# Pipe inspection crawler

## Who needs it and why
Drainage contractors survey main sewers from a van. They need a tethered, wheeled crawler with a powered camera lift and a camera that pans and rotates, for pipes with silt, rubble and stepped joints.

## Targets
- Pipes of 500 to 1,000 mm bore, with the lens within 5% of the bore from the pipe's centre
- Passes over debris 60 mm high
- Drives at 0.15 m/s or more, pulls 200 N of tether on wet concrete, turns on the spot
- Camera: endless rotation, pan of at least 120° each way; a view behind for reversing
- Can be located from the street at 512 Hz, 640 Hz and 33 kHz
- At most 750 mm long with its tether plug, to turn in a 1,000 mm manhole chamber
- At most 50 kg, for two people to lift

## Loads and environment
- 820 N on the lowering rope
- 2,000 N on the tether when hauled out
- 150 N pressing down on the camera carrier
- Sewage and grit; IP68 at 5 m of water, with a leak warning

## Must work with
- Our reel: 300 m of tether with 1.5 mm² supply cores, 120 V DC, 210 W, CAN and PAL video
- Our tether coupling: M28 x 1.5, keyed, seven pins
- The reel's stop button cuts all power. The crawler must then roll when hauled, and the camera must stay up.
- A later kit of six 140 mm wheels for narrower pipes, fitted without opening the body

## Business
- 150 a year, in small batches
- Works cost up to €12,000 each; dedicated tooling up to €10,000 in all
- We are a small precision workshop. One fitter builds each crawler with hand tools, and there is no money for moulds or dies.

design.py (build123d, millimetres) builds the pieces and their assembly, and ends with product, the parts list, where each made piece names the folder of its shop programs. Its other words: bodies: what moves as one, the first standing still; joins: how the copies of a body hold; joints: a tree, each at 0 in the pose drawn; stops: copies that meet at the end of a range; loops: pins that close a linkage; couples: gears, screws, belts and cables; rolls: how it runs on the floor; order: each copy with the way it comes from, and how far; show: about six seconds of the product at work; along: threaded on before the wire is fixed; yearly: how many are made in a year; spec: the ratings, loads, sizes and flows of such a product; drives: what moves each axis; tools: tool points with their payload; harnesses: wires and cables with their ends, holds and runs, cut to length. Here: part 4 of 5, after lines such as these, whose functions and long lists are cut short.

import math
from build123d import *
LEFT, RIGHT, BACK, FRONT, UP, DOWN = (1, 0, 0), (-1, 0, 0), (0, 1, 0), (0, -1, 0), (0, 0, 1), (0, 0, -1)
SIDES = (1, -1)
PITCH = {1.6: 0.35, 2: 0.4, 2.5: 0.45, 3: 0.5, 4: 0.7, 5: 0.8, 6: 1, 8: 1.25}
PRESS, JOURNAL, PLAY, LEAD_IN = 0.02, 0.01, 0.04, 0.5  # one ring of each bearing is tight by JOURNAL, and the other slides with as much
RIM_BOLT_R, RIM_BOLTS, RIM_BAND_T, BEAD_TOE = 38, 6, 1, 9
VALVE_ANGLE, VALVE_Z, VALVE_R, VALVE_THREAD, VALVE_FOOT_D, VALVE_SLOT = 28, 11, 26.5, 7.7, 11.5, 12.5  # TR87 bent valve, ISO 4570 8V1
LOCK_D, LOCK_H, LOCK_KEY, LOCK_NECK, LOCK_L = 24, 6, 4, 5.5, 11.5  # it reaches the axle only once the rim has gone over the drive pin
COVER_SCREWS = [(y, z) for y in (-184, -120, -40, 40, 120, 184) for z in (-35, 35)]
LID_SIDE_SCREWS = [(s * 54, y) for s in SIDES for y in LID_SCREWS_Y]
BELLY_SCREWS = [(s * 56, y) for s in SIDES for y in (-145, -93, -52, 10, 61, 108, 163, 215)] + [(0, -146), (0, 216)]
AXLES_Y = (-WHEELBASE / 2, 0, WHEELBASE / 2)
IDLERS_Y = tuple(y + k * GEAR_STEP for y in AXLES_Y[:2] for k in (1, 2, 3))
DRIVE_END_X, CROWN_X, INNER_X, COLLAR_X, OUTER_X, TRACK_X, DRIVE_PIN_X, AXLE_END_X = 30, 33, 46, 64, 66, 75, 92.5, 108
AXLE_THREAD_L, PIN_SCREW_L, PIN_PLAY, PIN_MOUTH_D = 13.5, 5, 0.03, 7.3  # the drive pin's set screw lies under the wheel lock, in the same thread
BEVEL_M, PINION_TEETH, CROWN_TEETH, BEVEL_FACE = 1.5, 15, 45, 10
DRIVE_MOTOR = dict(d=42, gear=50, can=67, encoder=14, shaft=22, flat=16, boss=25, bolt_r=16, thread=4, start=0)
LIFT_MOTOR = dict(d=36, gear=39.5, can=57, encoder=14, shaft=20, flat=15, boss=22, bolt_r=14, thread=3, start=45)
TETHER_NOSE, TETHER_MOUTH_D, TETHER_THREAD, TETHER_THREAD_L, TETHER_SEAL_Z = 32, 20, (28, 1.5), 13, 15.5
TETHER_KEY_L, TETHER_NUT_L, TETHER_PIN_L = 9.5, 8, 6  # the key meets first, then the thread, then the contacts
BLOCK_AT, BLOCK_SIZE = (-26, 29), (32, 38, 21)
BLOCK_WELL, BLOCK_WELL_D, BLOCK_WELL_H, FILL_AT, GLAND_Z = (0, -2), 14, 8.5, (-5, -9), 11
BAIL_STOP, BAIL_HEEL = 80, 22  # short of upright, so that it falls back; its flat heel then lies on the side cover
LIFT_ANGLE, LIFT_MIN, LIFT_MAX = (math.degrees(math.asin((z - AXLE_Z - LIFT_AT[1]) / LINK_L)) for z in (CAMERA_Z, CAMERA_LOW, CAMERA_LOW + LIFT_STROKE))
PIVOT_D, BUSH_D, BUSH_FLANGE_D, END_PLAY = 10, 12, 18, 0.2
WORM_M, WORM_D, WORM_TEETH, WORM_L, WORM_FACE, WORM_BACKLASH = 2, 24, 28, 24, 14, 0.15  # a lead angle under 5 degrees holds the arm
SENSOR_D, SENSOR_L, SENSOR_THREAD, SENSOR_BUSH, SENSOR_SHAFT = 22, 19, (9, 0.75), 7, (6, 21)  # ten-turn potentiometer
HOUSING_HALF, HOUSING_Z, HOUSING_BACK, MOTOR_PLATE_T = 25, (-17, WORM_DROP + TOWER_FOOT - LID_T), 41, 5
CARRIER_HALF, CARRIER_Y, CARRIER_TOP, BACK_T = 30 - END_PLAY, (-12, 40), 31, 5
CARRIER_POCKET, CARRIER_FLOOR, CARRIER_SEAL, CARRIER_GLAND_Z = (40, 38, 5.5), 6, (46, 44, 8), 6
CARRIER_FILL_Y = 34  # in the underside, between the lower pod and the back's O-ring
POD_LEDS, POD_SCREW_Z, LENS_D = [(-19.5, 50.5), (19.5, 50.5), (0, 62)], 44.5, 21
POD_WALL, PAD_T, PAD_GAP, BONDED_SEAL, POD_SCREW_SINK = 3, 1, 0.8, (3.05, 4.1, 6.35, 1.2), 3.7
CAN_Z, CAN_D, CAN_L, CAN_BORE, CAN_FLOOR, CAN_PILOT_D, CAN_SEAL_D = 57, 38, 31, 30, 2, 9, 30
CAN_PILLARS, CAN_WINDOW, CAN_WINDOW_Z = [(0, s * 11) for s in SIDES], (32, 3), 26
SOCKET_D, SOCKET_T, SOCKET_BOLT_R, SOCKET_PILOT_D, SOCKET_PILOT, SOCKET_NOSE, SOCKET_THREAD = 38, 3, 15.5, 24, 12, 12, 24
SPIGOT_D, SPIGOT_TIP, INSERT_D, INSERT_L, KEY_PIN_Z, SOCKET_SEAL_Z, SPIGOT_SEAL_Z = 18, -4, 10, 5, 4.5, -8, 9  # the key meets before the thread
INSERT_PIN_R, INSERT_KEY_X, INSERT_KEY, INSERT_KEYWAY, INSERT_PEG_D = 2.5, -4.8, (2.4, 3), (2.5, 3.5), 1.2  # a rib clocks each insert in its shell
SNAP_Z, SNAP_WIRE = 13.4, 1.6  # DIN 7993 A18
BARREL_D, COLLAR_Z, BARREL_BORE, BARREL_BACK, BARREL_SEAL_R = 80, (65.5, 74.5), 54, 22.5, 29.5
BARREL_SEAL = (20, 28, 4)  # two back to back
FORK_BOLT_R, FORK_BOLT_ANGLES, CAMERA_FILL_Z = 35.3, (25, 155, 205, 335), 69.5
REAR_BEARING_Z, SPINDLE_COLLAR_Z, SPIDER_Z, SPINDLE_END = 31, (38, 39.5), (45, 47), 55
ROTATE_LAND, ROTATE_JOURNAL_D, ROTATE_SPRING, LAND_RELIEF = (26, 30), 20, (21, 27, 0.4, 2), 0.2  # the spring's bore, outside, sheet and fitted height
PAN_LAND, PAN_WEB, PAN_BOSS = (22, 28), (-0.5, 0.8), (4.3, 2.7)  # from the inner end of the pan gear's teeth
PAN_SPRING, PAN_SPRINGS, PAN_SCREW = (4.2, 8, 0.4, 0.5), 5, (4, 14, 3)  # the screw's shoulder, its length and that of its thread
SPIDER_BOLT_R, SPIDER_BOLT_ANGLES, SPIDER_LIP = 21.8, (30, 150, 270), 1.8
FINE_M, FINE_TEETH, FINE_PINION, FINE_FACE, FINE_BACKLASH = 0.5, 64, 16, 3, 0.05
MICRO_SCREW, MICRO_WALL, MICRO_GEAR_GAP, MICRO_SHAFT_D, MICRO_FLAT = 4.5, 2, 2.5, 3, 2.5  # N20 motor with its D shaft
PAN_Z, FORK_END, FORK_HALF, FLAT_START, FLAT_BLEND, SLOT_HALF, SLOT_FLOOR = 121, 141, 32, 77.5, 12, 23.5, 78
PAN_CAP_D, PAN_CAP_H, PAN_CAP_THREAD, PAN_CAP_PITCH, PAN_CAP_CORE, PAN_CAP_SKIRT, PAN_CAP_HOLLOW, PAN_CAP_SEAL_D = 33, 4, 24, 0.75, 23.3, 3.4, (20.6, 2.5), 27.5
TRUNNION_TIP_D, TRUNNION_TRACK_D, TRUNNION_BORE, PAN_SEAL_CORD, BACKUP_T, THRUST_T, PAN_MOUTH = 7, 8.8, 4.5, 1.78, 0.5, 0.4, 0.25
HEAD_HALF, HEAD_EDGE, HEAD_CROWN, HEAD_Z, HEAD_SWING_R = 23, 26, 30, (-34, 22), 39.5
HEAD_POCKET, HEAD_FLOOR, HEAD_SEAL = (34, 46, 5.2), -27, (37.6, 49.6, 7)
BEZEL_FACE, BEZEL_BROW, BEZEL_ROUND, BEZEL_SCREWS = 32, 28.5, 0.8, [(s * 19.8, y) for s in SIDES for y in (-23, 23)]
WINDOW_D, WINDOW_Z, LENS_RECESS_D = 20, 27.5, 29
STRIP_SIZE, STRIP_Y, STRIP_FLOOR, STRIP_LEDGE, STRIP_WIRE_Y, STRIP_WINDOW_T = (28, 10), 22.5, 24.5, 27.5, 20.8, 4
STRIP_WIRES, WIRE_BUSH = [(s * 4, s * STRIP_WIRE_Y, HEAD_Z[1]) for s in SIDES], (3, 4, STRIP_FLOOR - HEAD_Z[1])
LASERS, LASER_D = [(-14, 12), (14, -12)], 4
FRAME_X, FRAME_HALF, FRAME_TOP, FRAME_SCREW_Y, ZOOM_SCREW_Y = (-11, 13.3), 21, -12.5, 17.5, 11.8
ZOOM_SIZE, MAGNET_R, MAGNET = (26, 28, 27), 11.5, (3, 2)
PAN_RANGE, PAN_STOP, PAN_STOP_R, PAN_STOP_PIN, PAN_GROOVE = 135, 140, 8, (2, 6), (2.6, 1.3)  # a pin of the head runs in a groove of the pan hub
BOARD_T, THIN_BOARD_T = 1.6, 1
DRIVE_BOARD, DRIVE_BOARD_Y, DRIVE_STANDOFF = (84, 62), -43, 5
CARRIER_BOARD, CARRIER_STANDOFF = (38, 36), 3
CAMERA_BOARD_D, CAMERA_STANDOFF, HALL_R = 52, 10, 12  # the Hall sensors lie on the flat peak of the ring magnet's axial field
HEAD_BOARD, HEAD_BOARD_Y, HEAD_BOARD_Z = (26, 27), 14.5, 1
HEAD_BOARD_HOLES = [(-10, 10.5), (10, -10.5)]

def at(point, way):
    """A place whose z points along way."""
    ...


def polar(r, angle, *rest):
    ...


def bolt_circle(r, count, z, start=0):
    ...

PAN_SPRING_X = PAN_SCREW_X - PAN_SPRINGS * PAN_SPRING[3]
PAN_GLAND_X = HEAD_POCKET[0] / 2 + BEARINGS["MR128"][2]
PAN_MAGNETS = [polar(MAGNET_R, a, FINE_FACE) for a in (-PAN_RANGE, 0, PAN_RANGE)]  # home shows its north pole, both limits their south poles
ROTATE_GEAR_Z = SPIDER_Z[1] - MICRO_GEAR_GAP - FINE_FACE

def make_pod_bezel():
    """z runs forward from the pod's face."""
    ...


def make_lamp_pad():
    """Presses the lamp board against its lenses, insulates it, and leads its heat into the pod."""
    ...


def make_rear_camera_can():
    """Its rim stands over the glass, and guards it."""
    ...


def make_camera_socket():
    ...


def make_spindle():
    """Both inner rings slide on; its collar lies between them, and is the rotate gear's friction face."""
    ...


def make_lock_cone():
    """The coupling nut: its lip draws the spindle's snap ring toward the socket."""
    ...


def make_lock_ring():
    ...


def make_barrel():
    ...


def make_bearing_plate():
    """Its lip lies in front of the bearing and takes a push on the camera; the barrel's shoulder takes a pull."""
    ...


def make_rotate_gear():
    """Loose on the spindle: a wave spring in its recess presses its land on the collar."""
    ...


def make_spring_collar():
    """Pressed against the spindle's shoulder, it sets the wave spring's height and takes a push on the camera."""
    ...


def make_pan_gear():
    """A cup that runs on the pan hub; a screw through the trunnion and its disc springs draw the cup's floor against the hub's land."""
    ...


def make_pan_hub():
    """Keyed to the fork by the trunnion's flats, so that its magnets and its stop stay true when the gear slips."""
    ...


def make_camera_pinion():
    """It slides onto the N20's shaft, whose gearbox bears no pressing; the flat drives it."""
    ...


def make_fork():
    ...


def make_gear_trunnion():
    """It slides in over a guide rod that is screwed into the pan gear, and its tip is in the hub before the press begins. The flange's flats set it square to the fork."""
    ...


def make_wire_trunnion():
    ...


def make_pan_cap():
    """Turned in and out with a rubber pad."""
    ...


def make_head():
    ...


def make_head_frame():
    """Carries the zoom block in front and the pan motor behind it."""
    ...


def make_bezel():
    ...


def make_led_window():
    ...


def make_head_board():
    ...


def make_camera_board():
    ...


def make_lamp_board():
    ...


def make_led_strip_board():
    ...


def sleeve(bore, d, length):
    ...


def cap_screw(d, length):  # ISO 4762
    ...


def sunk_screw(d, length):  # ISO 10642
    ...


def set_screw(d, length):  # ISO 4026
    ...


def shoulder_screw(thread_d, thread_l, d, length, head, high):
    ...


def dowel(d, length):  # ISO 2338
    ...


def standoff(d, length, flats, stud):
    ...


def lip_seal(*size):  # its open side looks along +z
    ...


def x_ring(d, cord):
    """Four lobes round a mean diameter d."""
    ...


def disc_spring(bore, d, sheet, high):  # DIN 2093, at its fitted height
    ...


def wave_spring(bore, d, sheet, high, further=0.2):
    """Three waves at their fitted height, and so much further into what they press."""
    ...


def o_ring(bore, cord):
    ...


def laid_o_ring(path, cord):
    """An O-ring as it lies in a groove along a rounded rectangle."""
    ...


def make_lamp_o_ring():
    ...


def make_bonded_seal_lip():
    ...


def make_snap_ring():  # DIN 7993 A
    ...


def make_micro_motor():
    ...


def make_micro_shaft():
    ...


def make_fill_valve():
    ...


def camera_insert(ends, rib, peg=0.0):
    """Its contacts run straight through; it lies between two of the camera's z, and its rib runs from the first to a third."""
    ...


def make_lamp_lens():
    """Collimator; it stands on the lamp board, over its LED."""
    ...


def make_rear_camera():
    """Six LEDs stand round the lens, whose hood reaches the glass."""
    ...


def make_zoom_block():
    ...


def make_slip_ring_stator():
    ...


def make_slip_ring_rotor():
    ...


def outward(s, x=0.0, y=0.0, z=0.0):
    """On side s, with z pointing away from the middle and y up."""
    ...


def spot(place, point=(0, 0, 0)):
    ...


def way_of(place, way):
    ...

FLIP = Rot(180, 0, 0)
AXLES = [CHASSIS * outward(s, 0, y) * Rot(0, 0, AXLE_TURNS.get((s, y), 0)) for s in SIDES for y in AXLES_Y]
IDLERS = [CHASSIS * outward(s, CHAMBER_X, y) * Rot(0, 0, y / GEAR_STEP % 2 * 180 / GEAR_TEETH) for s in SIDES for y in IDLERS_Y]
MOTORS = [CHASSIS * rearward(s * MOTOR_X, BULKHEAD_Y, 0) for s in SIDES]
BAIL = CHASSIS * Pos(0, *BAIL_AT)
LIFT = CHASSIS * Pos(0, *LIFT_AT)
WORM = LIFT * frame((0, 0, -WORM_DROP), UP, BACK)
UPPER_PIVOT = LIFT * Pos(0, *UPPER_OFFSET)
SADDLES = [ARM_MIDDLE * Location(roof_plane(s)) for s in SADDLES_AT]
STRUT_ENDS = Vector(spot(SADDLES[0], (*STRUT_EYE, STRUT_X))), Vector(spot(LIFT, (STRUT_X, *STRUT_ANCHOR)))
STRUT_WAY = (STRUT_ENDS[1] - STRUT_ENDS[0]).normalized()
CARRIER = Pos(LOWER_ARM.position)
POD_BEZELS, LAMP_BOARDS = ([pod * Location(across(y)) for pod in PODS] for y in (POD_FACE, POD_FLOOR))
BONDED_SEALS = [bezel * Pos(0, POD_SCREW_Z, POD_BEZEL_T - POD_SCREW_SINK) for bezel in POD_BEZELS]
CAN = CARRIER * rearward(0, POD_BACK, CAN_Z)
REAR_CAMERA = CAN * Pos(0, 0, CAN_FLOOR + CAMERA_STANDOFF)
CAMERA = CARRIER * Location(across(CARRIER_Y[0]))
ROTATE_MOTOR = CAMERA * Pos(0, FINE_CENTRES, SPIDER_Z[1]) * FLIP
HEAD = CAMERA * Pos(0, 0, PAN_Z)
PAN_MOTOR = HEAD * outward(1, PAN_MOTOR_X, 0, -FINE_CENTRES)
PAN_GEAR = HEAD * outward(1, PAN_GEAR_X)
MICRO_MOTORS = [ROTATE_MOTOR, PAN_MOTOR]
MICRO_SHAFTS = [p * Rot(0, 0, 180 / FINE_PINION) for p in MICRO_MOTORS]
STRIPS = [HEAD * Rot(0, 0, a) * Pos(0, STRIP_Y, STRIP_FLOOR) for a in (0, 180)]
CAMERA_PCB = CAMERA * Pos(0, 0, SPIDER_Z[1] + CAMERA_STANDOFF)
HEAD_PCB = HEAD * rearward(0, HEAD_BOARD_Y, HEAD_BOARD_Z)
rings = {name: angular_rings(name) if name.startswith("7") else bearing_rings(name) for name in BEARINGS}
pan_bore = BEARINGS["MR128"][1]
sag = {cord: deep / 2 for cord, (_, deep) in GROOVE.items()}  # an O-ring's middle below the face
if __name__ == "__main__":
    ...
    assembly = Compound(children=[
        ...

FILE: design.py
        *[p * make_pod_bezel() for p in POD_BEZELS],  # Pod bezel
        *[p * Pos(0, 0, -sag[1]) * make_lamp_o_ring() for p in POD_BEZELS],  # Lamp O-ring
        *[p * sleeve(*BONDED_SEAL[1:]) for p in BONDED_SEALS],  # Bonded seal ring
        *[p * make_bonded_seal_lip() for p in BONDED_SEALS],  # Bonded seal lip
        *[p * Pos(0, 0, BONDED_SEAL[3]) * cap_screw(3, 20) for p in BONDED_SEALS],  # Pod bezel screw
        *[p * Pos(0, 0, -PAD_T) * make_lamp_pad() for p in LAMP_BOARDS],  # Lamp pad
        *[p * make_lamp_board() for p in LAMP_BOARDS],  # Lamp board
        *[p * Pos(x, z, BOARD_T) * make_lamp_lens() for p in LAMP_BOARDS for x, z in POD_LEDS],  # Lamp lens
        CAN * make_rear_camera_can(),  # Rear camera can-1
        CAN * Pos(0, 0, -sag[1.5]) * o_ring(CAN_SEAL_D - 1.5, 1.5),  # Can O-ring-1
        *[CAN * Pos(x, y, CAN_FLOOR) * standoff(2.5, CAMERA_STANDOFF, 5, 6) for x, y in CAN_PILLARS],  # Camera standoff
        REAR_CAMERA * make_rear_camera(),  # Rear camera-1
        *[REAR_CAMERA * Pos(x, y, BOARD_T) * cap_screw(2.5, 6) for x, y in CAN_PILLARS],  # Rear camera screw
        CAN * Pos(0, 0, CAN_WINDOW_Z) * sleeve(0, *CAN_WINDOW),  # Rear window-1
        CAMERA * make_camera_socket(),  # Camera socket-1
        CAMERA * Pos(0, 0, SOCKET_SEAL_Z) * o_ring(21.5, 1.5),  # Socket O-ring-1
        *[CAMERA * Pos(p) * cap_screw(2.5, 8) for p in bolt_circle(SOCKET_BOLT_R, 6, SOCKET_T, 30)],  # Camera socket screw
        CAMERA * at((SPIGOT_D / 2 - 1.8, 0, KEY_PIN_Z), LEFT) * dowel(2, 4),  # Key pin-1
        CAMERA * camera_insert((CARRIER_Y[0] - CARRIER_FLOOR - CARRIER_STANDOFF, SPIGOT_TIP), INSERT_KEY[1] - SOCKET_PILOT, BOARD_T),  # Socket insert-1
        CAMERA * camera_insert((SPIGOT_TIP, SPIGOT_TIP + INSERT_L), SPIGOT_TIP + INSERT_KEY[1]),  # Plug insert-1
        CAMERA * make_spindle(),  # Spindle-1
        CAMERA * Pos(0, 0, SPIGOT_SEAL_Z) * o_ring(15.5, 1.5),  # Plug O-ring-2
        CAMERA * Pos(0, 0, SNAP_Z) * make_snap_ring(),  # Snap ring-1
        CAMERA * make_lock_cone(),  # Lock cone-1
        CAMERA * make_lock_ring(),  # Lock ring-1
        CAMERA * make_barrel(),  # Barrel-1
        *[CAMERA * Pos(0, 0, BARREL_BACK + BARREL_SEAL[2]) * q * lip_seal(*BARREL_SEAL) for q in (Pos(), FLIP)],  # Barrel seal
        CAMERA * Pos(0, 0, COLLAR_Z[1] - sag[1.5]) * o_ring(2 * BARREL_SEAL_R - 1.5, 1.5),  # Barrel O-ring-1
        CAMERA * at((0, 5 - BARREL_D / 2, CAMERA_FILL_Z), FRONT) * make_fill_valve(),  # Fill valve-2
        CAMERA * at((0, 0.2 - BARREL_D / 2, CAMERA_FILL_Z), FRONT) * set_screw(5, 4),  # Valve plug-1
        CARRIER * at((0, CARRIER_FILL_Y, 5 - CARRIER_TOP), DOWN) * make_fill_valve(),  # Fill valve-3
        CARRIER * at((0, CARRIER_FILL_Y, 0.2 - CARRIER_TOP), DOWN) * set_screw(5, 4),  # Valve plug-2
        CAMERA * Pos(0, 0, REAR_BEARING_Z) * rings["6804"][0],  # Barrel bearing inner ring-1
        CAMERA * Pos(0, 0, REAR_BEARING_Z) * rings["6804"][1],  # Barrel bearing outer ring-1
        CAMERA * Pos(0, 0, SPIDER_Z[1]) * rings["6803"][0],  # Plate bearing inner ring-1
        CAMERA * Pos(0, 0, SPIDER_Z[1]) * rings["6803"][1],  # Plate bearing outer ring-1
        CAMERA * make_bearing_plate(),  # Bearing plate-1
        CAMERA * make_rotate_gear(),  # Rotate gear-1
        CAMERA * Pos(0, 0, ROTATE_GEAR_Z) * wave_spring(*ROTATE_SPRING),  # Rotate clutch spring-1
        CAMERA * make_spring_collar(),  # Spring collar-1
        CAMERA * Pos(0, 0, SPINDLE_END - 2.5) * sleeve(17 + PLAY, 21, 2),  # Ring magnet-1
        CAMERA * make_slip_ring_stator(),  # Slip ring stator-1
        CAMERA * make_slip_ring_rotor(),  # Slip ring rotor-1
        *[p * make_micro_motor() for p in MICRO_MOTORS],  # Camera motor
        *[p * make_micro_shaft() for p in MICRO_SHAFTS],  # Camera motor shaft
        *[p * Pos(s * MICRO_SCREW, 0, MICRO_WALL) * sunk_screw(1.6, 4) for p in MICRO_MOTORS for s in SIDES],  # Camera motor screw
        *[p * Pos(0, 0, MICRO_GEAR_GAP) * make_camera_pinion() for p in MICRO_SHAFTS],  # Camera pinion
        CAMERA_PCB * make_camera_board(),  # Camera board-1
        *[CAMERA * Pos(polar(SPIDER_BOLT_R, a, SPIDER_Z[1])) * standoff(2.5, CAMERA_STANDOFF, 5, 6) for a in SPIDER_BOLT_ANGLES],  # Camera standoff
        *[CAMERA_PCB * Pos(polar(SPIDER_BOLT_R, a, THIN_BOARD_T)) * cap_screw(2.5, 5) for a in SPIDER_BOLT_ANGLES],  # Camera board screw
        CAMERA * make_fork(),  # Fork-1
        *[CAMERA * Pos(polar(FORK_BOLT_R, a, COLLAR_Z[0] + 3.5)) * FLIP * cap_screw(3, 10) for a in FORK_BOLT_ANGLES],  # Fork screw
        HEAD * outward(1) * make_gear_trunnion(),  # Gear trunnion-1
        HEAD * outward(-1) * make_wire_trunnion(),  # Wire trunnion-1
        *[HEAD * outward(s, FORK_HALF) * make_pan_cap() for s in SIDES],  # Pan cap
        *[HEAD * outward(s, FORK_HALF - sag[1]) * o_ring(PAN_CAP_SEAL_D - 1, 1) for s in SIDES],  # Pan cap O-ring
        *[HEAD * outward(s, HEAD_HALF) * sleeve(9, 20, THRUST_T) for s in SIDES],  # Thrust washer
        PAN_GEAR * make_pan_gear(),  # Pan gear-1
        PAN_GEAR * make_pan_hub(),  # Pan hub-1
        *[PAN_GEAR * at(p, DOWN) * sleeve(0, *MAGNET) for p in PAN_MAGNETS],  # Pan magnet
        *[HEAD * outward(1, PAN_SPRING_X + (k + k % 2) * PAN_SPRING[3]) * Rot(180 * k, 0, 0) * disc_spring(*PAN_SPRING) for k in range(PAN_SPRINGS)],  # Pan clutch spring
        PAN_GEAR * Pos(0, 0, PAN_BOSS[1]) * shoulder_screw(3, PAN_SCREW[2], *PAN_SCREW[:2], 7, 3),  # Pan clutch screw-1
        HEAD * make_head(),  # Head-1
        PAN_GEAR * Pos(PAN_STOP_R, 0, FINE_FACE - PAN_GROOVE[1] + END_PLAY) * dowel(*PAN_STOP_PIN),  # Pan stop pin-1
        *[HEAD * outward(s, HEAD_POCKET[0] / 2) * rings["MR128"][0] for s in SIDES],  # Pan bearing inner ring
        *[HEAD * outward(s, HEAD_POCKET[0] / 2) * rings["MR128"][1] for s in SIDES],  # Pan bearing outer ring
        *[HEAD * outward(s, PAN_GLAND_X) * sleeve(9, pan_bore - PLAY, BACKUP_T) for s in SIDES],  # Pan back-up ring
        *[HEAD * outward(s, (PAN_GLAND_X + BACKUP_T + HEAD_HALF) / 2) * x_ring((TRUNNION_TRACK_D + pan_bore) / 2, PAN_SEAL_CORD) for s in SIDES],  # Pan seal
        HEAD * make_head_frame(),  # Head frame-1
        *[HEAD * Pos(0, s * FRAME_SCREW_Y, FRAME_TOP - 2) * cap_screw(2, 16) for s in SIDES],  # Head frame screw
        HEAD * make_zoom_block(),  # Zoom block-1
        *[HEAD * Pos(s * 7, s * ZOOM_SCREW_Y, HEAD_FLOOR + 10) * FLIP * cap_screw(2, 8) for s in SIDES],  # Zoom screw
        HEAD_PCB * make_head_board(),  # Head board-1
        *[HEAD_PCB * Pos(x, y, THIN_BOARD_T) * cap_screw(2, 5) for x, y in HEAD_BOARD_HOLES],  # Head board screw
        HEAD * make_bezel(),  # Bezel-1
        HEAD * Pos(0, 0, HEAD_Z[1] - sag[1]) * laid_o_ring(HEAD_SEAL, 1),  # Bezel O-ring-1
        *[HEAD * Pos(x, y, BEZEL_FACE - 4.5) * cap_screw(2, 10) for x, y in BEZEL_SCREWS],  # Bezel screw
        HEAD * Pos(0, 0, WINDOW_Z) * sleeve(0, WINDOW_D, 2),  # Lens window-1
        *[HEAD * Pos(x, y, BEZEL_FACE - 10.3) * sleeve(0, LASER_D, 10) for x, y in LASERS],  # Laser
        *[HEAD * Pos(p) * sleeve(*WIRE_BUSH) for p in STRIP_WIRES],  # Wire bush
        *[p * make_led_strip_board() for p in STRIPS],  # LED strip board
        *[p * Pos(0, 0, STRIP_LEDGE - STRIP_FLOOR) * make_led_window() for p in STRIPS],  # LED window
    ])


# ---------------------------------------------------------------- the product


def made(material, finish, *names, **more):
    return {name: {"folder": name.lower().replace(" ", "_"), "material": material, "finish": finish, **more} for name in names}


def bought(what, *names, **more):
    return {name: {"bought": what, **more} for name in names}


def stainless(what, *names):
    return bought(what, *names, material="stainless steel 316", finish="stainless steel")


def nitrile(what, *names):
    return bought(what, *names, material="rubber NBR", finish="black rubber")


def thread(male, d, pitch, start, end):
    return {"male": male, "d": d, "pitch": pitch, "from": list(start), "to": list(end)}


def on_axis(male, d, pitch, z0, z1):
    return thread(male, d, pitch, (0, 0, z0), (0, 0, z1))


def tapped(points, way, d, depth, pitch=None):
    return [thread(False, d, pitch or PITCH[d], p, tuple(Vector(p) - Vector(way) * depth)) for p in points]


def copies(name, first, last=None):
    return [f"{name}-{k}" for k in range(first, (last or first) + 1)]


def bearing(name, k):
    return [f"{name} bearing {ring} ring-{k}" for ring in ("outer", "inner")]


def put(what, way, travel=60):
    return {"put": [what] if isinstance(what, str) else what, "from": list(way), "travel": travel}


def first(what):
    return {"put": [what] if isinstance(what, str) else what}


def group(name, *steps):
    return {"group": name, "steps": list(steps)}


def hinge(name, on, place, axis, **more):
    return {"name": name, "type": "hinge", "on": on, "moves": more.pop("moves", name), "at": spot(place), "axis": list(axis), **more}


ALUMINIUM, STAINLESS, BRASS = "aluminium 6061-T6", "stainless steel 316", "brass C360"
DRIVE_UNIT = "planetary gear motor 42 mm, 24 V, 45 rpm, 7 N m, encoder"
LIFT_UNIT = "planetary gear motor 36 mm with encoder, 24 V, 60 rpm, 3 N m"
MICRO_UNIT = "micro metal gear motor N20, 12 V, 30 rpm, 3 mm D shaft cut to 5.5"
CLUTCH_UNIT = "housed electromagnetic tooth clutch 42 mm, 24 V, 6 W, 12 N m, hardened 10 mm shaft with its end ground to 6"
SPRING_UNIT = "stainless gas spring with eyes 6/15, stroke 60, length 220, 250 N"
SLIP_UNIT = "capsule slip ring 12.5 mm, 6 ways, 2 A"
SENSOR_UNIT = "ten-turn potentiometer 22 mm, 10 kohm, bush M9 x 0.75, shaft 6"
TUBE_UNIT = "inner tube 4.10/3.50-4 with bent valve TR87"
PLUG_UNIT = "keyed seven-way tether plug M28 x 1.5, IP68, with aramid anchor for 4 kN"
BONDED_UNIT = "stainless bonded seal 3.05 x 6.35 x 1.2, nitrile"

# Body, camera and carrier are filled with dry nitrogen to 0.2 bar, and each watches its own pressure. Where a shaft leaves the body or the barrel, one sprung lip faces
# the gas and one the water; the head's X-rings hold both ways. Gear chambers, bevel gears, worm and the spaces between the lips are packed with grease.
# Screws, studs and set screws go in with medium threadlocker, wheel locks have a nylon patch, pan caps and couplings anti-seize paste
PIECES = {
    **made("brass CC754S", "#d5d6d4 nickel-plated", "Body"),
    **made(BRASS, "brass", "Rotate gear", "Pan gear"),
    **made(ALUMINIUM, "aluminium", "Rim", "Rim flange", "Carrier", "Carrier back", "Camera pod", "Lamp pod", "Barrel", "Fork", "Head", "Head frame", "Bearing plate",
           "Bulkhead", "Pinion bracket", "Worm housing", "Motor plate"),
    **made(ALUMINIUM, "#8f9396 anodised aluminium", "Side cover", "Deck lid", "Belly plate"),
    **made(ALUMINIUM, "#1c1c20 anodised aluminium", "Tower", "Valve block", "Lock ring", "Pod bezel", "Bezel"),
    **made(STAINLESS, "stainless steel", "Axle", "Drive axle", "Wheel lock", "Tether socket", "Valve cap", "Arm pin", "Lift shaft", "Pivot rod", "Strut rod", "Pivot cap",
           "Pivot stud", "Pivot washer", "Carrier cheek", "Front saddle", "Rear saddle", "Rear camera can", "Camera socket", "Spindle", "Lock cone", "Gear trunnion",
           "Wire trunnion", "Pan cap", "Camera pinion", "Pan hub", "Spring collar"),
    **made(STAINLESS, "#6b6a67 polished stainless steel", "Lower link", "Upper link"),
    **made(STAINLESS, "#3d3c3e polished stainless steel", "Arm cover", "Lowering arm", "Lug", "Rope bar", "Carrier ear"),
    **made("alloy steel 42CrMo4", "steel", "Axle gear", "Idler gear", "Worm"),
    **made("acetal (POM)", "black plastic", "Sonde cover", "Axle grit ring", "Lift grit ring"),
    **made("silicone", "grey rubber", "Lamp pad"),  # a ceramic-filled gap filler of 3 W/mK, which keeps the LEDs 10 K over the pod
    **made("acrylic", "white plastic", "LED window"),  # clear and lightly frosted, so that it looks white
    **made("FR4", "green", "Drive board", "Power board", "Carrier board", "Camera board", "Head board"),
    **made("FR4", "white", "Lamp board", "LED strip board"),
    **bought("knobbed pneumatic tyre 4.10/3.50-4, 250 x 84", "Tyre", material="rubber NR", finish="black rubber", grams=900),
    **bought(TUBE_UNIT, "Inner tube", material="butyl rubber", finish="black rubber", grams=170, flexible=True),
    **bought(TUBE_UNIT, "Valve stem", material="brass", finish="brass", threads=[thread(True, VALVE_THREAD, 0.8, *((VALVE_R, 0, VALVE_Z + z) for z in (11, 18)))]),
    **bought("PVC rim band for a 4 inch rim, 36 x 1", "Rim band", material="PVC", finish="black plastic", flexible=True),
    **bought("tyre valve cap", "Dust cap", material="PP", finish="#ff8418 plastic", threads=[on_axis(False, VALVE_THREAD, 0.8, 0, 7)]),
    **bought(DRIVE_UNIT, "Drive motor", material="steel", finish="zinc steel", grams=720, threads=tapped(bolt_circle(DRIVE_MOTOR["bolt_r"], 4, 0), UP, 4, 8)),
    **bought(DRIVE_UNIT, "Drive motor shaft", material="steel C45", finish="steel", grams=12),
    **bought(LIFT_UNIT, "Lift motor", material="steel", finish="zinc steel", grams=409, threads=tapped(bolt_circle(LIFT_MOTOR["bolt_r"], 4, 0, 45), UP, 3, 8)),
    **bought(LIFT_UNIT, "Lift motor shaft", material="steel C45", finish="steel", grams=11),
    **bought(MICRO_UNIT, "Camera motor", material="steel", finish="zinc steel", grams=9, threads=tapped([(s * MICRO_SCREW, 0, 0) for s in SIDES], UP, 1.6, 2.5)),
    **bought(MICRO_UNIT, "Camera motor shaft", material="steel", finish="steel", grams=0.5),
    **bought(CLUTCH_UNIT, "Clutch", material="steel", finish="blackened steel", grams=230),
    **bought(CLUTCH_UNIT, "Clutch hub", material="steel", finish="steel", grams=70),
    **bought("hardened straight bevel gear, module 1.5, 45 teeth, 3:1, hexagon bore 13", "Crown wheel", material="steel C45", finish="blackened steel", grams=185),
    **bought("hardened straight bevel pinion, module 1.5, 15 teeth, 3:1, bore 10, cross hole", "Bevel pinion", material="steel C45", finish="blackened steel", grams=38),
    **bought("throated bronze worm wheel, module 2, 28 teeth, centres 40, hexagon bore 17", "Worm wheel", material="phosphor bronze", finish="bronze"),
    **bought(SENSOR_UNIT, "Lift sensor", material="PBT", finish="blue plastic", grams=14, threads=[on_axis(True, *SENSOR_THREAD, 0, SENSOR_BUSH)]),
    **bought(SENSOR_UNIT, "Lift sensor shaft", material="brass", finish="nickel-plated", grams=6),
    **bought("isolated quarter-brick converter, 60 to 160 V in, 24 V out, 200 W", "Converter", material="PBT", finish="black plastic", grams=100),
    **bought(SPRING_UNIT, "Gas spring tube", material=STAINLESS, finish="#6b6a67 stainless steel", grams=62),
    **bought(SPRING_UNIT, "Gas spring rod", material=STAINLESS, finish="chrome", grams=32),
    **bought(SLIP_UNIT, "Slip ring stator", "Slip ring rotor", material="PBT", finish="black plastic", grams=3),
    **bought("BEARING 6902", "Body bearing inner ring", "Body bearing outer ring"),
    **bought("angular contact ball bearing 7903, 17 x 30 x 7, 25 degrees", "Worm bearing inner ring", "Worm bearing outer ring", material="bearing steel", finish="steel", grams=9),
    **bought("BEARING 6904", "Cover bearing inner ring", "Cover bearing outer ring"),
    **bought("BEARING 6802", "Lift bearing inner ring", "Lift bearing outer ring"),
    **bought("BEARING 6804", "Barrel bearing inner ring", "Barrel bearing outer ring"),
    **bought("BEARING 6803", "Plate bearing inner ring", "Plate bearing outer ring"),
    **bought("miniature ball bearing MR128, 8 x 12 x 3.5", "Pan bearing inner ring", "Pan bearing outer ring", material="bearing steel", finish="steel", grams=0.5),
    **bought("sintered bronze bush 10 x 14 x 14", "Idler bush", material="sintered bronze", finish="bronze", grams=7),
    **bought("flanged plain bush 10 x 12 x 10, flange 18, acetal", "Tower bush", material="acetal (POM)", finish="black plastic", grams=0.7),
    **bought("flanged plain bush 10 x 12 x 5, flange 18, acetal", "Pivot bush", material="acetal (POM)", finish="black plastic", grams=0.5),
    **bought("drawn cup needle bearing HK0608, 6 x 10 x 8", "Pinion bearing", material="bearing steel", finish="steel", grams=2),
    **bought("thrust washer 9 x 20 x 0.4, stainless backing with a PTFE face", "Thrust washer", material="stainless steel 316", finish="steel", grams=0.6),
    **bought("PTFE back-up ring 9 x 12 x 0.5", "Pan back-up ring", material="PTFE", finish="white plastic"),
    **bought("wave spring washer 21 x 27 x 0.4, 3 high when free, 80 N at 2", "Rotate clutch spring", material="spring steel", finish="steel", flexible=True),
    **bought("disc spring DIN 2093 A, 8 x 4.2 x 0.4, 0.6 high when free, 147 N at 0.5", "Pan clutch spring", material="spring steel", finish="blackened steel"),
    **nitrile("rotary shaft seal 18 x 30 x 8, form DC, two lips with stainless garter springs, 1 bar, nbr", "Axle seal"),
    **nitrile("rotary shaft seal 15 x 25 x 7, form DC, two lips with stainless garter springs, 1 bar, nbr", "Lift seal"),
    **nitrile("rotary shaft seal 20 x 28 x 4 with stainless garter spring, 1 bar, nbr", "Barrel seal"),
    **nitrile("X-ring 9.25 x 1.78, NBR", "Pan seal"),
    **stainless(BONDED_UNIT, "Bonded seal ring"),
    **nitrile(BONDED_UNIT, "Bonded seal lip"),
    **bought("self-adhesive thermal pad for a quarter brick, 0.5 thick, 3 W/mK", "Converter pad", material="silicone", finish="grey rubber", grams=3),
    **nitrile("O-ring 258 x 2, NBR", "Side cover O-ring"),
    **nitrile("O-ring 242 x 2, NBR", "Deck O-ring"),
    **nitrile("O-ring 275 x 2, NBR", "Belly O-ring"),
    **nitrile("O-ring 74 x 2, NBR", "Tower O-ring"),
    **nitrile("ORING 24.5x1.5", "Sonde O-ring"),
    **nitrile("O-ring 51 x 1.5, NBR", "Carrier O-ring"),
    **nitrile("O-ring 35 x 1.5, NBR", "Valve block O-ring"),
    **nitrile("O-ring 52 x 1, NBR", "Lamp O-ring"),
    **nitrile("O-ring 50 x 1, NBR", "Bezel O-ring"),
    **nitrile("ORING 20.5x2", "Tether O-ring"),
    **nitrile("ORING 8x1.5", "Pod O-ring"),
    **nitrile("ORING 28.5x1.5", "Can O-ring"),
    **nitrile("ORING 21.5x1.5", "Socket O-ring"),
    **nitrile("ORING 15.5x1.5", "Plug O-ring"),
    **nitrile("ORING 57.5x1.5", "Barrel O-ring"),
    **nitrile("ORING 26.5x1", "Pan cap O-ring"),
    **stainless("ISO10642 M5x16", "Side cover screw", "Rim screw"),
    **stainless("ISO10642 M5x12", "Lug screw"),
    **stainless("ISO10642 M4x16", "Bulkhead screw"),
    **stainless("ISO10642 M4x12", "Deck screw", "Belly screw"),
    **stainless("ISO10642 M3x10", "Lift motor screw", "Carrier back screw"),
    **stainless("ISO4762 M4x50", "Tower screw"),
    **stainless("ISO4762 M4x20", "Sonde screw"),
    **stainless("ISO4762 M4x12", "Drive motor screw", "Motor plate screw"),
    **stainless("ISO4762 M4x10", "Tether socket screw"),
    **stainless("ISO4762 M3x50", "Clutch screw"),
    **stainless("ISO4762 M3x40", "Pod screw"),
    **stainless("ISO4762 M3x20", "Pod bezel screw", "Power board screw"),
    **stainless("ISO4762 M3x10", "Valve block screw", "Fork screw"),
    **stainless("ISO4762 M3x5", "Board screw"),
    **stainless("ISO4762 M2.5x10", "Carrier board screw"),
    **stainless("ISO4762 M2.5x8", "Camera socket screw"),
    **stainless("ISO4762 M2.5x6", "Rear camera screw"),
    **stainless("ISO4762 M2.5x5", "Camera board screw"),
    **stainless("ISO4762 M2x16", "Head frame screw"),
    **stainless("ISO4762 M2x10", "Bezel screw"),
    **stainless("ISO4762 M2x8", "Zoom screw"),
    **stainless("ISO4762 M2x5", "Head board screw"),
    **stainless("ISO7380 M6x16", "Rope bar screw"),
    **stainless("large washer ISO 7093, 6.4 x 18 x 1.6", "Rope bar washer"),
    **stainless("ISO7380 M5x10", "Rod screw", "Pivot screw"),
    **stainless("ISO7380 M4x12", "Ear screw"),
    **stainless("ISO7380 M4x10", "Strut rod screw", "Cheek screw"),
    **stainless("ISO7380 M4x8", "Saddle screw"),
    **stainless("ISO7380 M4x6", "Arm cover screw"),
    **stainless("ISO7380 M3x10", "Pivot cap screw"),
    **stainless("ISO7380 M3x5", "Blanking screw"),
    **stainless("ISO4026 M4x6", "Set screw"),
    **stainless("ISO4026 M5x4", "Valve plug"),
    **stainless("ISO4026 M6x5", "Drive pin screw"),
    **stainless("ISO2338 6x32", "Drive pin"),
    **stainless("ISO2338 2x6", "Pan stop pin"),
    **stainless("ISO2338 2x4", "Key pin"),
    **bought("ISO2338 10x28", "Idler pin"),
    **bought("hardened dowel pin ISO 8734, 4 x 20", "Pinion pin", material="bearing steel", finish="steel"),
    **bought("MAGNET 3x2", "Pan magnet"),
    **bought("countersunk socket screw M1.6 x 4", "Camera motor screw", material=STAINLESS, finish="stainless steel", threads=[on_axis(True, 1.6, 0.35, -1, -4)]),
    **bought("low head shoulder screw 6 x 7, M5", "Shoulder screw", material=STAINLESS, finish="stainless steel", threads=[on_axis(True, 5, 0.8, 0, -8)]),
    **bought("precision shoulder screw 4 x 14, M3 x 3", "Pan clutch screw", material=STAINLESS, finish="stainless steel", threads=[on_axis(True, 3, 0.5, 0, -PAN_SCREW[2])]),

    **bought("shim ring DIN 988, 22 x 30 x 0.5", "Worm shim", material="steel", finish="steel"),
    **bought("shaft circlip DIN 471 12 x 1, groove 11.5 x 1.1", "Circlip", material="spring steel", finish="blackened steel", flexible=True),
    **bought("round wire snap ring DIN 7993 A18, on a shaft 18, wire 1.6", "Snap ring", material="stainless spring steel 301", finish="stainless steel", flexible=True),
    **bought("brass board pillar M3, 5 high, with stud", "Board standoff", material="brass", finish="brass",
             threads=[on_axis(True, 3, 0.5, 0, -4), on_axis(False, 3, 0.5, DRIVE_STANDOFF, 0.8)]),
    **bought("stainless board pillar M2.5, 10 high, with stud", "Camera standoff", material=STAINLESS, finish="stainless steel",
             threads=[on_axis(True, 2.5, 0.45, 0, -6), on_axis(False, 2.5, 0.45, CAMERA_STANDOFF, CAMERA_STANDOFF - 6)]),
    **bought("insulating bush 3 x 4 x 2.5, nylon", "Wire bush", material="PA6", finish="white plastic"),
    **bought("spacer sleeve 2.7 x 5 x 3, nylon", "Board spacer", material="PA6", finish="white plastic"),
    **bought("spacer sleeve 6.2 x 10 x 2, nylon", "Strut spacer", material="PA6", finish="black plastic"),
    # each gland's own O-ring lies in its hexagon's face and isn't drawn
    **bought("brass cable gland M12 x 1.5, cable 3 to 6.5 mm, IP68, with its O-ring", "Cable gland", material="brass", finish="nickel-plated", grams=15, threads=[on_axis(True, 12, 1.5, 0, -6)]),
    # the filling adapter has the gauge and the relief valve
    **bought("gas valve core M5, held open by the filling adapter", "Fill valve", material="brass", finish="brass", grams=1, threads=[on_axis(True, 5, 0.8, 0, -6)]),
    **bought("sealed seven-pin connector insert 18 mm with locating peg, 250 V, 10 A", "Tether insert", material="PBT", finish="black plastic", grams=8),
    **bought(PLUG_UNIT, "Tether plug", material=STAINLESS, finish="stainless steel", grams=125),
    **bought(PLUG_UNIT, "Tether nut", material=STAINLESS, finish="stainless steel", grams=65, threads=[on_axis(False, *TETHER_THREAD, TETHER_NOSE - TETHER_NUT_L, TETHER_NOSE)]),
    **bought("six-way socket insert 10 mm with key rib and locating peg, board mount, 3 A", "Socket insert", material="PBT", finish="black plastic", grams=3),
    **bought("six-way plug insert 10 mm with key rib, 3 A", "Plug insert", material="PBT", finish="black plastic", grams=1),
    **bought("potted sonde coil with its tuned driver, 512 Hz, 640 Hz and 33 kHz, 24 V DC", "Sonde coil", material="ferrite and copper", finish="black plastic", grams=55),
    **bought("self-adhesive EPDM foam strip 12 x 15, cut to 7", "Sonde foam", material="foam", finish="black rubber"),
    **bought("LED collimator lens 21 mm, frosted", "Lamp lens", material="PC", finish="white plastic", grams=3),
    **bought("rear view camera module 29 mm with six white LEDs, PAL, 12 V, 2.4 W", "Rear camera", material="ABS", finish="black plastic", grams=10),
    **bought("toughened glass window 32 x 3", "Rear window", material="glass", finish="clear"),
    **bought("sapphire window 20 x 2", "Lens window", material="glass", finish="clear"),
    **bought("10x zoom camera block, PAL, 12 V, 2 W", "Zoom block", material="ABS", finish="dark grey plastic", grams=60,
             threads=tapped([(s * 7, s * ZOOM_SCREW_Y, FRAME_TOP) for s in SIDES], DOWN, 2, 5)
             + tapped([(x, HEAD_BOARD_Y, HEAD_BOARD_Z - y) for x, y in HEAD_BOARD_HOLES], BACK, 2, 5)),
    **bought("sealed laser dot module 4 x 10, 650 nm, 1 mW, 12 V", "Laser", material="brass", finish="nickel-plated", grams=1),
    **bought("ring magnet 17 x 21 x 2, magnetised across", "Ring magnet", material="neodymium", finish="nickel-plated", grams=2),
}
PLANNED_THREADS = {
    "Axle": tapped([(0, 0, AXLE_END_X)], UP, 6, AXLE_THREAD_L),
    "Drive axle": tapped([(0, 0, AXLE_END_X)], UP, 6, AXLE_THREAD_L),
    "Wheel lock": [on_axis(True, 6, 1, -LOCK_NECK, -LOCK_L)],
    "Valve block": tapped([(*FILL_AT, BLOCK_SIZE[2])], UP, 5, 13) + tapped([(0, BLOCK_SIZE[1] / 2, GLAND_Z)], BACK, 12, 9, 1.5),
    "Tether socket": [on_axis(True, *TETHER_THREAD, TETHER_NOSE - TETHER_THREAD_L, TETHER_NOSE)],
    "Valve cap": [on_axis(True, 5, 0.8, -1.5, -5)],
    "Carrier": [t for s in SIDES for t in tapped([(s * CARRIER_HALF, 0, 0)], (s, 0, 0), 8, 11)],
    "Pivot stud": [on_axis(True, 8, 1.25, -2.5, -12)],
    "Worm housing": tapped([(0, HOUSING_BACK, 0)], BACK, SENSOR_THREAD[0], SENSOR_BUSH, SENSOR_THREAD[1]),
    "Camera socket": [on_axis(True, SOCKET_THREAD, 1, 6, SOCKET_NOSE)],
    "Lock cone": [on_axis(False, SOCKET_THREAD, 1, 6, SOCKET_NOSE)],
    "Fork": [t for s in SIDES for t in tapped([(s * FORK_HALF, 0, PAN_Z)], (s, 0, 0), PAN_CAP_THREAD, PAN_CAP_SKIRT, PAN_CAP_PITCH)],
    "Pan cap": [on_axis(True, PAN_CAP_THREAD, PAN_CAP_PITCH, -0.9, -PAN_CAP_SKIRT)],
}
for piece_name, planned in PLANNED_THREADS.items():
    PIECES[piece_name]["threads"] = planned

BODIES = {"frame": ["Body-1"]}
JOINS, JOINTS, COUPLES, FIRST_IDLERS, AXLE_ORDER, LAST_IDLERS, COVER_ORDER, WHEEL_ORDER = [], [], [], [], [], [], [], []

for side_no, (sign, hand) in enumerate(zip(SIDES, ("left", "right"))):
    out, inward, unit = (sign, 0, 0), (-sign, 0, 0), side_no + 1
    train, into_cover = {}, []  # y of each gear: its joint and its copy
    for k, y in enumerate(AXLES_Y):
        n, name = 3 * side_no + k + 1, f"{hand} {('front axle', 'middle axle', 'wheels')[k]}"
        shaft = f"Drive axle-{unit}" if k == 2 else f"Axle-{2 * side_no + k + 1}"
        BODIES[name] = [shaft, *(f"{piece}-{n}" for piece in ("Axle gear", "Body bearing inner ring", "Cover bearing inner ring", "Drive pin", "Drive pin screw"))]
        JOINTS.append(hinge(name, "frame", AXLES[n - 1] * Pos(0, 0, OUTER_X), LEFT))
        JOINS += [[c, f"Side cover-{unit}", "press"] for c in (f"Axle seal-{n}", f"Axle grit ring-{n}")]
        JOINS += [[f"{piece}-{n}", shaft, "press"] for piece in ("Body bearing inner ring", "Cover bearing inner ring")]
        train[y] = name, f"Axle gear-{n}"
        AXLE_ORDER += [group(f"axle {n}", first(shaft), put(f"Axle gear-{n}", inward), put(bearing("Body", n), inward), put(bearing("Cover", n), out)), put(f"@axle {n}", out)]
        into_cover += [put(f"Axle seal-{n}", out), put(f"Axle grit ring-{n}", out)]
        if k != 1:
            w = 2 * side_no + k // 2 + 1
            rim_screws = copies("Rim screw", RIM_BOLTS * (w - 1) + 1, RIM_BOLTS * w)
            BODIES[name] += [f"{piece}-{w}" for piece in ("Rim", "Rim flange", "Wheel lock", "Tyre", "Inner tube", "Valve stem", "Rim band", "Dust cap")] + rim_screws
            # the tyre's beads are spread to take the limp tube, which is inflated once the flange is on
            tyre_set = group(f"tyre {w}", first([f"Inner tube-{w}", f"Valve stem-{w}"]), {"put": [f"Tyre-{w}"], "in_place": "opened"}, {"put": [f"Rim band-{w}"], "in_place": "threaded"})
            WHEEL_ORDER += [group(f"wheel {w}", first(f"Rim-{w}"), tyre_set, put(f"@tyre {w}", inward, 100), put(f"Rim flange-{w}", inward), put(rim_screws, inward),
                                  put(f"Dust cap-{w}", out)),
                            put(f"@wheel {w}", out), put(f"Wheel lock-{w}", out, 80)]
    for k, y in enumerate(IDLERS_Y):
        n, name = len(IDLERS_Y) * side_no + k + 1, f"{hand} idler {k + 1}"
        BODIES[name] = [f"Idler gear-{n}", f"Idler bush-{n}"]
        JOINTS.append(hinge(name, "frame", IDLERS[n - 1], LEFT))
        JOINS += [[f"Idler pin-{n}", "Body-1", "press"], [f"Idler bush-{n}", f"Idler gear-{n}", "press"]]
        train[y] = name, f"Idler gear-{n}"
        (LAST_IDLERS if k % 3 == 1 else FIRST_IDLERS).extend(  # the middle ones cover the bulkhead's screws
            [put(f"Idler pin-{n}", out), group(name, first(f"Idler gear-{n}"), put(f"Idler bush-{n}", out)), put(f"@{name}", out)])
    BODIES[f"{hand} wheels"] += [f"Crown wheel-{unit}", f"Circlip-{unit}"]
    BODIES[f"{hand} motor"] = [f"{piece}-{unit}" for piece in ("Drive motor shaft", "Clutch hub", "Bevel pinion", "Pinion pin")]  # the clutch engaged
    JOINS.append([f"Pinion pin-{unit}", f"Bevel pinion-{unit}", "press"])
    JOINTS.append(hinge(f"{hand} motor", "frame", MOTORS[side_no], BACK))
    COUPLES.append({"follows": f"{hand} motor", "drive": f"{hand} wheels", "ratio": sign * CROWN_TEETH / PINION_TEETH, "between": [f"Bevel pinion-{unit}", f"Crown wheel-{unit}"]})
    row = [train[y] for y in sorted(train, reverse=True)]
    COUPLES += [{"follows": b[0], "drive": a[0], "ratio": -1, "between": [b[1], a[1]]} for a, b in zip(row, row[1:])]
    AXLE_ORDER += [{"put": [f"{piece}-{unit}"], "path": [[-sign * 20, 0, 0], [0, 0, 110]]} for piece in ("Crown wheel", "Circlip")]
    COVER_ORDER += [group(f"{hand} cover", first(f"Side cover-{unit}"), *into_cover, put(f"Side cover O-ring-{unit}", inward)), put(f"@{hand} cover", out),
                    put(copies("Side cover screw", len(COVER_SCREWS) * side_no + 1, len(COVER_SCREWS) * unit), out),
                    *({"put": [f"Drive pin-{k + 1}"], "path": [way_of(AXLES[k], (40, 0, 0)), [sign * 40, 0, 0]]} for k in range(3 * side_no, 3 * unit)),
                    put(copies("Drive pin screw", 3 * side_no + 1, 3 * unit), out)]

BODIES |= {
    "lowering arm": ["Rope bar-1", *(c for name in ("Lowering arm", "Rope bar washer", "Rope bar screw") for c in copies(name, 1, 2))],
    "worm": ["Worm-1", "Lift motor shaft-1", "Lift sensor shaft-1", *copies("Set screw", 1, 2), *copies("Worm bearing inner ring", 1, 2)],
    "lower arm": ["Lift shaft-1", "Worm wheel-1", *copies("Pivot bush", 3, 4),
                  *(c for name in ("Lower link", "Lift bearing inner ring", "Pivot washer", "Pivot screw") for c in copies(name, 1, 2))],
    "upper arm": ["Arm cover-1", "Front saddle-1", "Rear saddle-1", "Pivot rod-1", "Strut rod-1", "Strut spacer-1", *copies("Rod screw", 1, 2), *copies("Arm cover screw", 1, 4),
                  *copies("Saddle screw", 1, 4), *copies("Pivot cap screw", 1, 6), *(c for name in ("Upper link", "Pivot cap", "Strut rod screw") for c in copies(name, 1, 2))],
    "spring tube": ["Gas spring tube-1"],
    "spring rod": ["Gas spring rod-1"],
    "carrier": [*(f"{name}-1" for name in ("Carrier", "Carrier back", "Carrier O-ring", "Carrier board", "Camera pod", "Lamp pod", "Rear camera can", "Can O-ring", "Rear camera",
                                           "Rear window", "Camera socket", "Socket O-ring", "Key pin", "Socket insert", "Plug insert", "Spindle", "Snap ring",
                                           "Lock cone", "Lock ring", "Barrel bearing inner ring", "Plate bearing inner ring", "Rotate gear", "Rotate clutch spring",
                                           "Spring collar", "Ring magnet", "Slip ring stator")),
                *(c for name in ("Carrier ear", "Carrier cheek", "Pivot stud", "Pivot bush", "Board spacer", "Carrier board screw", "Pod O-ring", "Pod bezel", "Lamp O-ring",
                                 "Bonded seal ring", "Bonded seal lip", "Pod bezel screw", "Lamp pad", "Lamp board", "Blanking screw", "Camera standoff", "Rear camera screw")
                  for c in copies(name, 1, 2)),
                *(c for name in ("Carrier back screw", "Ear screw", "Cheek screw", "Pod screw") for c in copies(name, 1, 4)),
                *copies("Lamp lens", 1, 6), *copies("Camera socket screw", 1, 6), *copies("Pivot washer", 3, 4), *copies("Pivot screw", 3, 4), "Cable gland-2", "Plug O-ring-2",
                "Fill valve-3", "Valve plug-2"],
    "fork": [*(f"{name}-1" for name in ("Barrel", "Barrel O-ring", "Valve plug", "Barrel bearing outer ring", "Plate bearing outer ring", "Bearing plate",
                                        "Slip ring rotor", "Camera motor", "Camera board", "Fork", "Gear trunnion", "Wire trunnion", "Pan gear", "Pan hub", "Pan clutch screw")),
             *(c for name in ("Camera motor screw", "Pan cap", "Pan cap O-ring", "Barrel seal", "Pan bearing inner ring") for c in copies(name, 1, 2)),
             *copies("Pan clutch spring", 1, PAN_SPRINGS),
             *copies("Pan magnet", 1, 3), *copies("Camera standoff", 3, 5), *copies("Camera board screw", 1, 3), *copies("Fork screw", 1, 4), "Fill valve-2"],
    "rotate pinion": ["Camera motor shaft-1", "Camera pinion-1"],
    "head": [*(f"{name}-1" for name in ("Head", "Head frame", "Zoom block", "Head board", "Bezel", "Bezel O-ring", "Lens window", "Pan stop pin")),
             *(c for name in ("Pan bearing outer ring", "Pan back-up ring", "Pan seal", "Thrust washer", "Head frame screw", "Zoom screw", "Head board screw", "Laser",
                              "Wire bush", "LED strip board", "LED window") for c in copies(name, 1, 2)),
             "Camera motor-2", *copies("Camera motor screw", 3, 4), *copies("Bezel screw", 1, 4)],
    "pan pinion": ["Camera motor shaft-2", "Camera pinion-2"],
}

JOINS += [[a, b, "press"] for k in (1, 2) for a, b in (
    (f"Arm pin-{k}", f"Lug-{k}"), (f"Worm bearing inner ring-{k}", "Worm-1"), (f"Lift bearing outer ring-{k}", "Tower-1"), (f"Lift seal-{k}", "Tower-1"),
    (f"Pinion bearing-{k}", "Pinion bracket-1"), (f"Lift grit ring-{k}", "Tower-1"), (f"Tower bush-{k}", "Tower-1"), (f"Pivot bush-{k}", f"Carrier ear-{k}"),
    (f"Pivot bush-{k + 2}", f"Lower link-{k}"), (f"Pan bearing outer ring-{k}", "Head-1"), (f"Barrel seal-{k}", "Barrel-1"),
    (f"Wire bush-{k}", "Bezel-1"))]
JOINS += [[a, b, "press"] for a, b in (
    ("Key pin-1", "Camera socket-1"), ("Pan stop pin-1", "Head-1"),  # these pins and the trunnions go in with retaining compound, which also seals them
    ("Gear trunnion-1", "Fork-1"), ("Wire trunnion-1", "Fork-1"), ("Lock cone-1", "Lock ring-1"), ("Barrel bearing outer ring-1", "Barrel-1"),
    ("Plate bearing outer ring-1", "Bearing plate-1"), ("Spring collar-1", "Spindle-1"))]
JOINS += [["Socket insert-1", "Carrier board-1", "solder"], ["Converter-1", "Power board-1", "solder"]]  # their pins
JOINS += [[a, b, "glue"] for a, b in (
    ("Fill valve-1", "Valve block-1"), ("Fill valve-2", "Barrel-1"), ("Fill valve-3", "Carrier-1"),  # thread sealant
    *((f"Camera pinion-{k}", f"Camera motor shaft-{k}") for k in (1, 2)),  # retaining compound
    ("Thrust washer-1", "Head-1"), ("Thrust washer-2", "Head-1"),  # by their steel backs; they close the X-rings' grooves
    ("Converter pad-1", "Converter-1"), ("Sonde foam-1", "Sonde coil-1"), ("Tether insert-1", "Tether socket-1"), ("Socket insert-1", "Camera socket-1"), ("Plug insert-1", "Spindle-1"),
    ("Slip ring stator-1", "Spindle-1"), ("Slip ring rotor-1", "Camera board-1"), ("Ring magnet-1", "Spindle-1"), *((c, "Pan hub-1") for c in copies("Pan magnet", 1, 3)),
    ("Rear window-1", "Rear camera can-1"), ("Lens window-1", "Bezel-1"),
    *((c, "Bezel-1") for name in ("Laser", "LED strip board", "LED window") for c in copies(name, 1, 2)),
    *((f"Lamp lens-{k + 1}", f"Pod bezel-{k // 3 + 1}") for k in range(6)))]

LIFT_RANGE = [round(LIFT_MIN - LIFT_ANGLE, 1), round(LIFT_MAX - LIFT_ANGLE, 1)]
JOINTS += [
    hinge("lowering arm", "frame", BAIL, LEFT, range=[0, BAIL_STOP], holds_by="hand"),  # raised by the rope; it falls back when that is unhooked
    hinge("lift", "frame", LIFT, RIGHT, moves="lower arm", range=LIFT_RANGE),
    hinge("worm", "frame", WORM, BACK),
    hinge("upper arm", "frame", UPPER_PIVOT, RIGHT),
    hinge("carrier", "lower arm", CARRIER, LEFT),
    hinge("spring tube", "upper arm", Pos(STRUT_ENDS[0]), LEFT),
    {"name": "spring rod", "type": "slide", "on": "spring tube", "moves": "spring rod", "at": list(STRUT_ENDS[1]), "axis": list(STRUT_WAY)},
    hinge("rotate", "carrier", CAMERA * Pos(0, 0, REAR_BEARING_Z), FRONT, moves="fork"),
    hinge("rotate pinion", "fork", ROTATE_MOTOR, FRONT),
    hinge("pan", "fork", HEAD, RIGHT, moves="head", range=[-PAN_RANGE, PAN_RANGE]),
    hinge("pan pinion", "head", PAN_MOTOR, RIGHT),
]
COUPLES += [
    {"follows": "worm", "drive": "lift", "ratio": WORM_TEETH, "between": ["Worm-1", "Worm wheel-1"]},
    {"follows": "rotate pinion", "drive": "rotate", "ratio": FINE_TEETH / FINE_PINION, "between": ["Camera pinion-1", "Rotate gear-1"]},
    {"follows": "pan pinion", "drive": "pan", "ratio": FINE_TEETH / FINE_PINION, "between": ["Camera pinion-2", "Pan gear-1"]},
]


def both_sides(name, start=1, each=1, travel=60):
    """The left copies from the left, then the right ones from the right."""
    return [put(copies(name, start + k * each, start + (k + 1) * each - 1), (s, 0, 0), travel) for k, s in enumerate(SIDES)]


def pod_steps(k, pod):
    return [first(f"Lamp board-{k}"), put(f"Lamp pad-{k}", BACK), put(pod, BACK), put(f"Lamp O-ring-{k}", FRONT),
            group(f"lamp front {k}", first(f"Pod bezel-{k}"), put(copies("Lamp lens", 3 * k - 2, 3 * k), BACK)),
            put(f"@lamp front {k}", FRONT), put([f"Bonded seal ring-{k}", f"Bonded seal lip-{k}"], FRONT), put(f"Pod bezel screw-{k}", FRONT)]


ROOF_WAYS = [way_of(p, BACK) for p in SADDLES]
ORDER = [
    first("Body-1"), *FIRST_IDLERS, *AXLE_ORDER,
    group("drive unit", first("Bulkhead-1"),
          *(step for k in (1, 2) for step in (
              put([f"Drive motor-{k}", f"Drive motor shaft-{k}"], FRONT), put(copies("Drive motor screw", 4 * k - 3, 4 * k), BACK),
              group(f"clutch {k}", first([f"Clutch-{k}", f"Clutch hub-{k}"]), put(f"Bevel pinion-{k}", BACK), put(f"Pinion pin-{k}", LEFT)),
              put(f"@clutch {k}", BACK, 90))),
          group("pinion bracket", first("Pinion bracket-1"), put(copies("Pinion bearing", 1, 2), BACK)), put("@pinion bracket", BACK), put(copies("Clutch screw", 1, 8), BACK, 90)),
    {"put": ["@drive unit"], "path": [[0, -15, 0], [0, 0, -90]]}, *both_sides("Bulkhead screw", each=2), *LAST_IDLERS,
    *(step for k, s in enumerate(SIDES, 1) for step in (group(f"lug {k}", first(f"Lug-{k}"), put(f"Arm pin-{k}", (-s, 0, 0))), put(f"@lug {k}", (s, 0, 0)))),
    *both_sides("Lug screw", each=2), *COVER_ORDER,
    group("power unit", first("Power board-1"), put("Converter-1", UP), put("Converter pad-1", UP)), put("@power unit", DOWN), put(copies("Power board screw", 1, 4), DOWN),
    group("tether socket", first("Tether socket-1"), put("Tether insert-1", BACK), put("Tether O-ring-1", FRONT)),
    put("@tether socket", BACK), put(copies("Tether socket screw", 1, 4), BACK),
    group("sonde", first("Sonde cover-1"), put("Sonde coil-1", FRONT, 90), put("Sonde foam-1", FRONT), put("Sonde O-ring-1", FRONT)), put("@sonde", BACK), put(copies("Sonde screw", 1, 2), BACK),
    put(copies("Board standoff", 1, 4), UP), put("Drive board-1", UP), put(copies("Board screw", 1, 4), UP),
    group("belly", first("Belly plate-1"), put("Belly O-ring-1", UP)), put("@belly", DOWN), put(copies("Belly screw", 1, len(BELLY_SCREWS)), DOWN),
    group("carrier", first("Carrier-1"),
          group("camera socket", first("Camera socket-1"), put("Key pin-1", LEFT), put("Socket insert-1", BACK), put("Socket O-ring-1", BACK)),
          put("@camera socket", FRONT), put(copies("Camera socket screw", 1, 6), FRONT),
          put(copies("Board spacer", 1, 2), BACK), put("Carrier board-1", BACK), put(copies("Carrier board screw", 1, 2), BACK),
          group("upper pod", *pod_steps(1, "Camera pod-1"),
                put("Can O-ring-1", BACK), put("Rear camera can-1", BACK), put(copies("Camera standoff", 1, 2), BACK), put("Rear camera-1", BACK),
                put(copies("Rear camera screw", 1, 2), BACK), put("Rear window-1", BACK)),
          put(copies("Blanking screw", 1, 2), UP), put("Fill valve-3", DOWN), put("Valve plug-2", DOWN),
          put("Pod O-ring-1", UP), put("@upper pod", UP), put(copies("Pod screw", 1, 2), UP),
          group("lower pod", *pod_steps(2, "Lamp pod-1")), put("Pod O-ring-2", DOWN), put("@lower pod", DOWN), put(copies("Pod screw", 3, 4), DOWN),
          put("Carrier O-ring-1", BACK), group("carrier back", first("Carrier back-1"), put("Cable gland-2", BACK)), put("@carrier back", BACK),
          put(copies("Carrier back screw", 1, 4), BACK), *both_sides("Carrier cheek"), *both_sides("Pivot stud"), *both_sides("Cheek screw", each=2),
          *both_sides("Carrier ear"), *both_sides("Ear screw", each=2), *both_sides("Pivot bush"), put("Pivot rod-1", LEFT, 100)),
    group("elevator", first("@carrier"), *both_sides("Upper link"), *both_sides("Rod screw"),
          group("strut", first("Strut rod-1"), put(["Gas spring tube-1", "Gas spring rod-1"], LEFT), put("Strut spacer-1", LEFT)),
          group("front saddle", first("Front saddle-1"), put("@strut", DOWN), *both_sides("Strut rod screw")),
          put("@front saddle", DOWN, 90), put("Rear saddle-1", UP), *both_sides("Saddle screw", each=2),
          put("Arm cover-1", ROOF_WAYS[1]), put(copies("Arm cover screw", 1, 2), ROOF_WAYS[0]), put(copies("Arm cover screw", 3, 4), ROOF_WAYS[1])),
    group("deck", first("Deck lid-1"),
          group("valve block", first("Valve block-1"), put("Fill valve-1", UP), put("Valve cap-1", UP), put("Cable gland-1", BACK), put("Valve block O-ring-1", DOWN)),
          put("@valve block", UP), put(copies("Valve block screw", 1, 2), DOWN),
          group("worm drive", first("Worm housing-1"), put("Worm shim-1", FRONT, 90),
                group("worm", first("Worm-1"), put(bearing("Worm", 1), FRONT), put(bearing("Worm", 2), BACK)), put("@worm", FRONT, 90),
                group("lift motor", first("Motor plate-1"), put(["Lift motor-1", "Lift motor shaft-1"], FRONT), put(copies("Lift motor screw", 1, 4), BACK)),
                put("@lift motor", FRONT), put(copies("Motor plate screw", 1, 4), FRONT, 140),
                put(["Lift sensor-1", "Lift sensor shaft-1"], BACK), put(copies("Set screw", 1, 2), UP)),
          put("@worm drive", DOWN),
          group("tower", first("Tower-1"), put("Worm wheel-1", DOWN), put("Lift shaft-1", LEFT, 100), put(bearing("Lift", 1), LEFT), put(bearing("Lift", 2), RIGHT),
                *both_sides("Lift seal"), *both_sides("Lift grit ring"), *both_sides("Tower bush"), put("Tower O-ring-1", DOWN)),
          put("@tower", UP), put(copies("Tower screw", 1, 4), DOWN),
          put("@elevator", UP, 120), *both_sides("Pivot cap"), *both_sides("Pivot cap screw", each=3), put("Shoulder screw-1", LEFT, 100),
          *(step for k, s in enumerate(SIDES, 1) for step in (
              group(f"lower link {k}", first(f"Lower link-{k}"), put(f"Pivot bush-{k + 2}", (-s, 0, 0))), put(f"@lower link {k}", (s, 0, 0), 80))),
          *(step for start in (1, 3) for name in ("Pivot washer", "Pivot screw") for step in both_sides(name, start))),
    put("Deck O-ring-1", UP), put("@deck", UP, 80), put(copies("Deck screw", 1, len(LID_SIDE_SCREWS)), UP, 80),
    *({"put": [f"Deck screw-{k}"], "path": [[0, 0, 20], [s * 120, 0, 0]]} for k, s in enumerate(2 * SIDES, len(LID_SIDE_SCREWS) + 1)),  # under the arm, with an angled key
    put("Lowering arm-1", LEFT), put("Rope bar-1", RIGHT), put("Rope bar washer-1", LEFT), put("Rope bar screw-1", LEFT),
    *(put(f"{name}-2", RIGHT) for name in ("Lowering arm", "Rope bar washer", "Rope bar screw")), *both_sides("Pivot washer", 5), *both_sides("Pivot screw", 5),
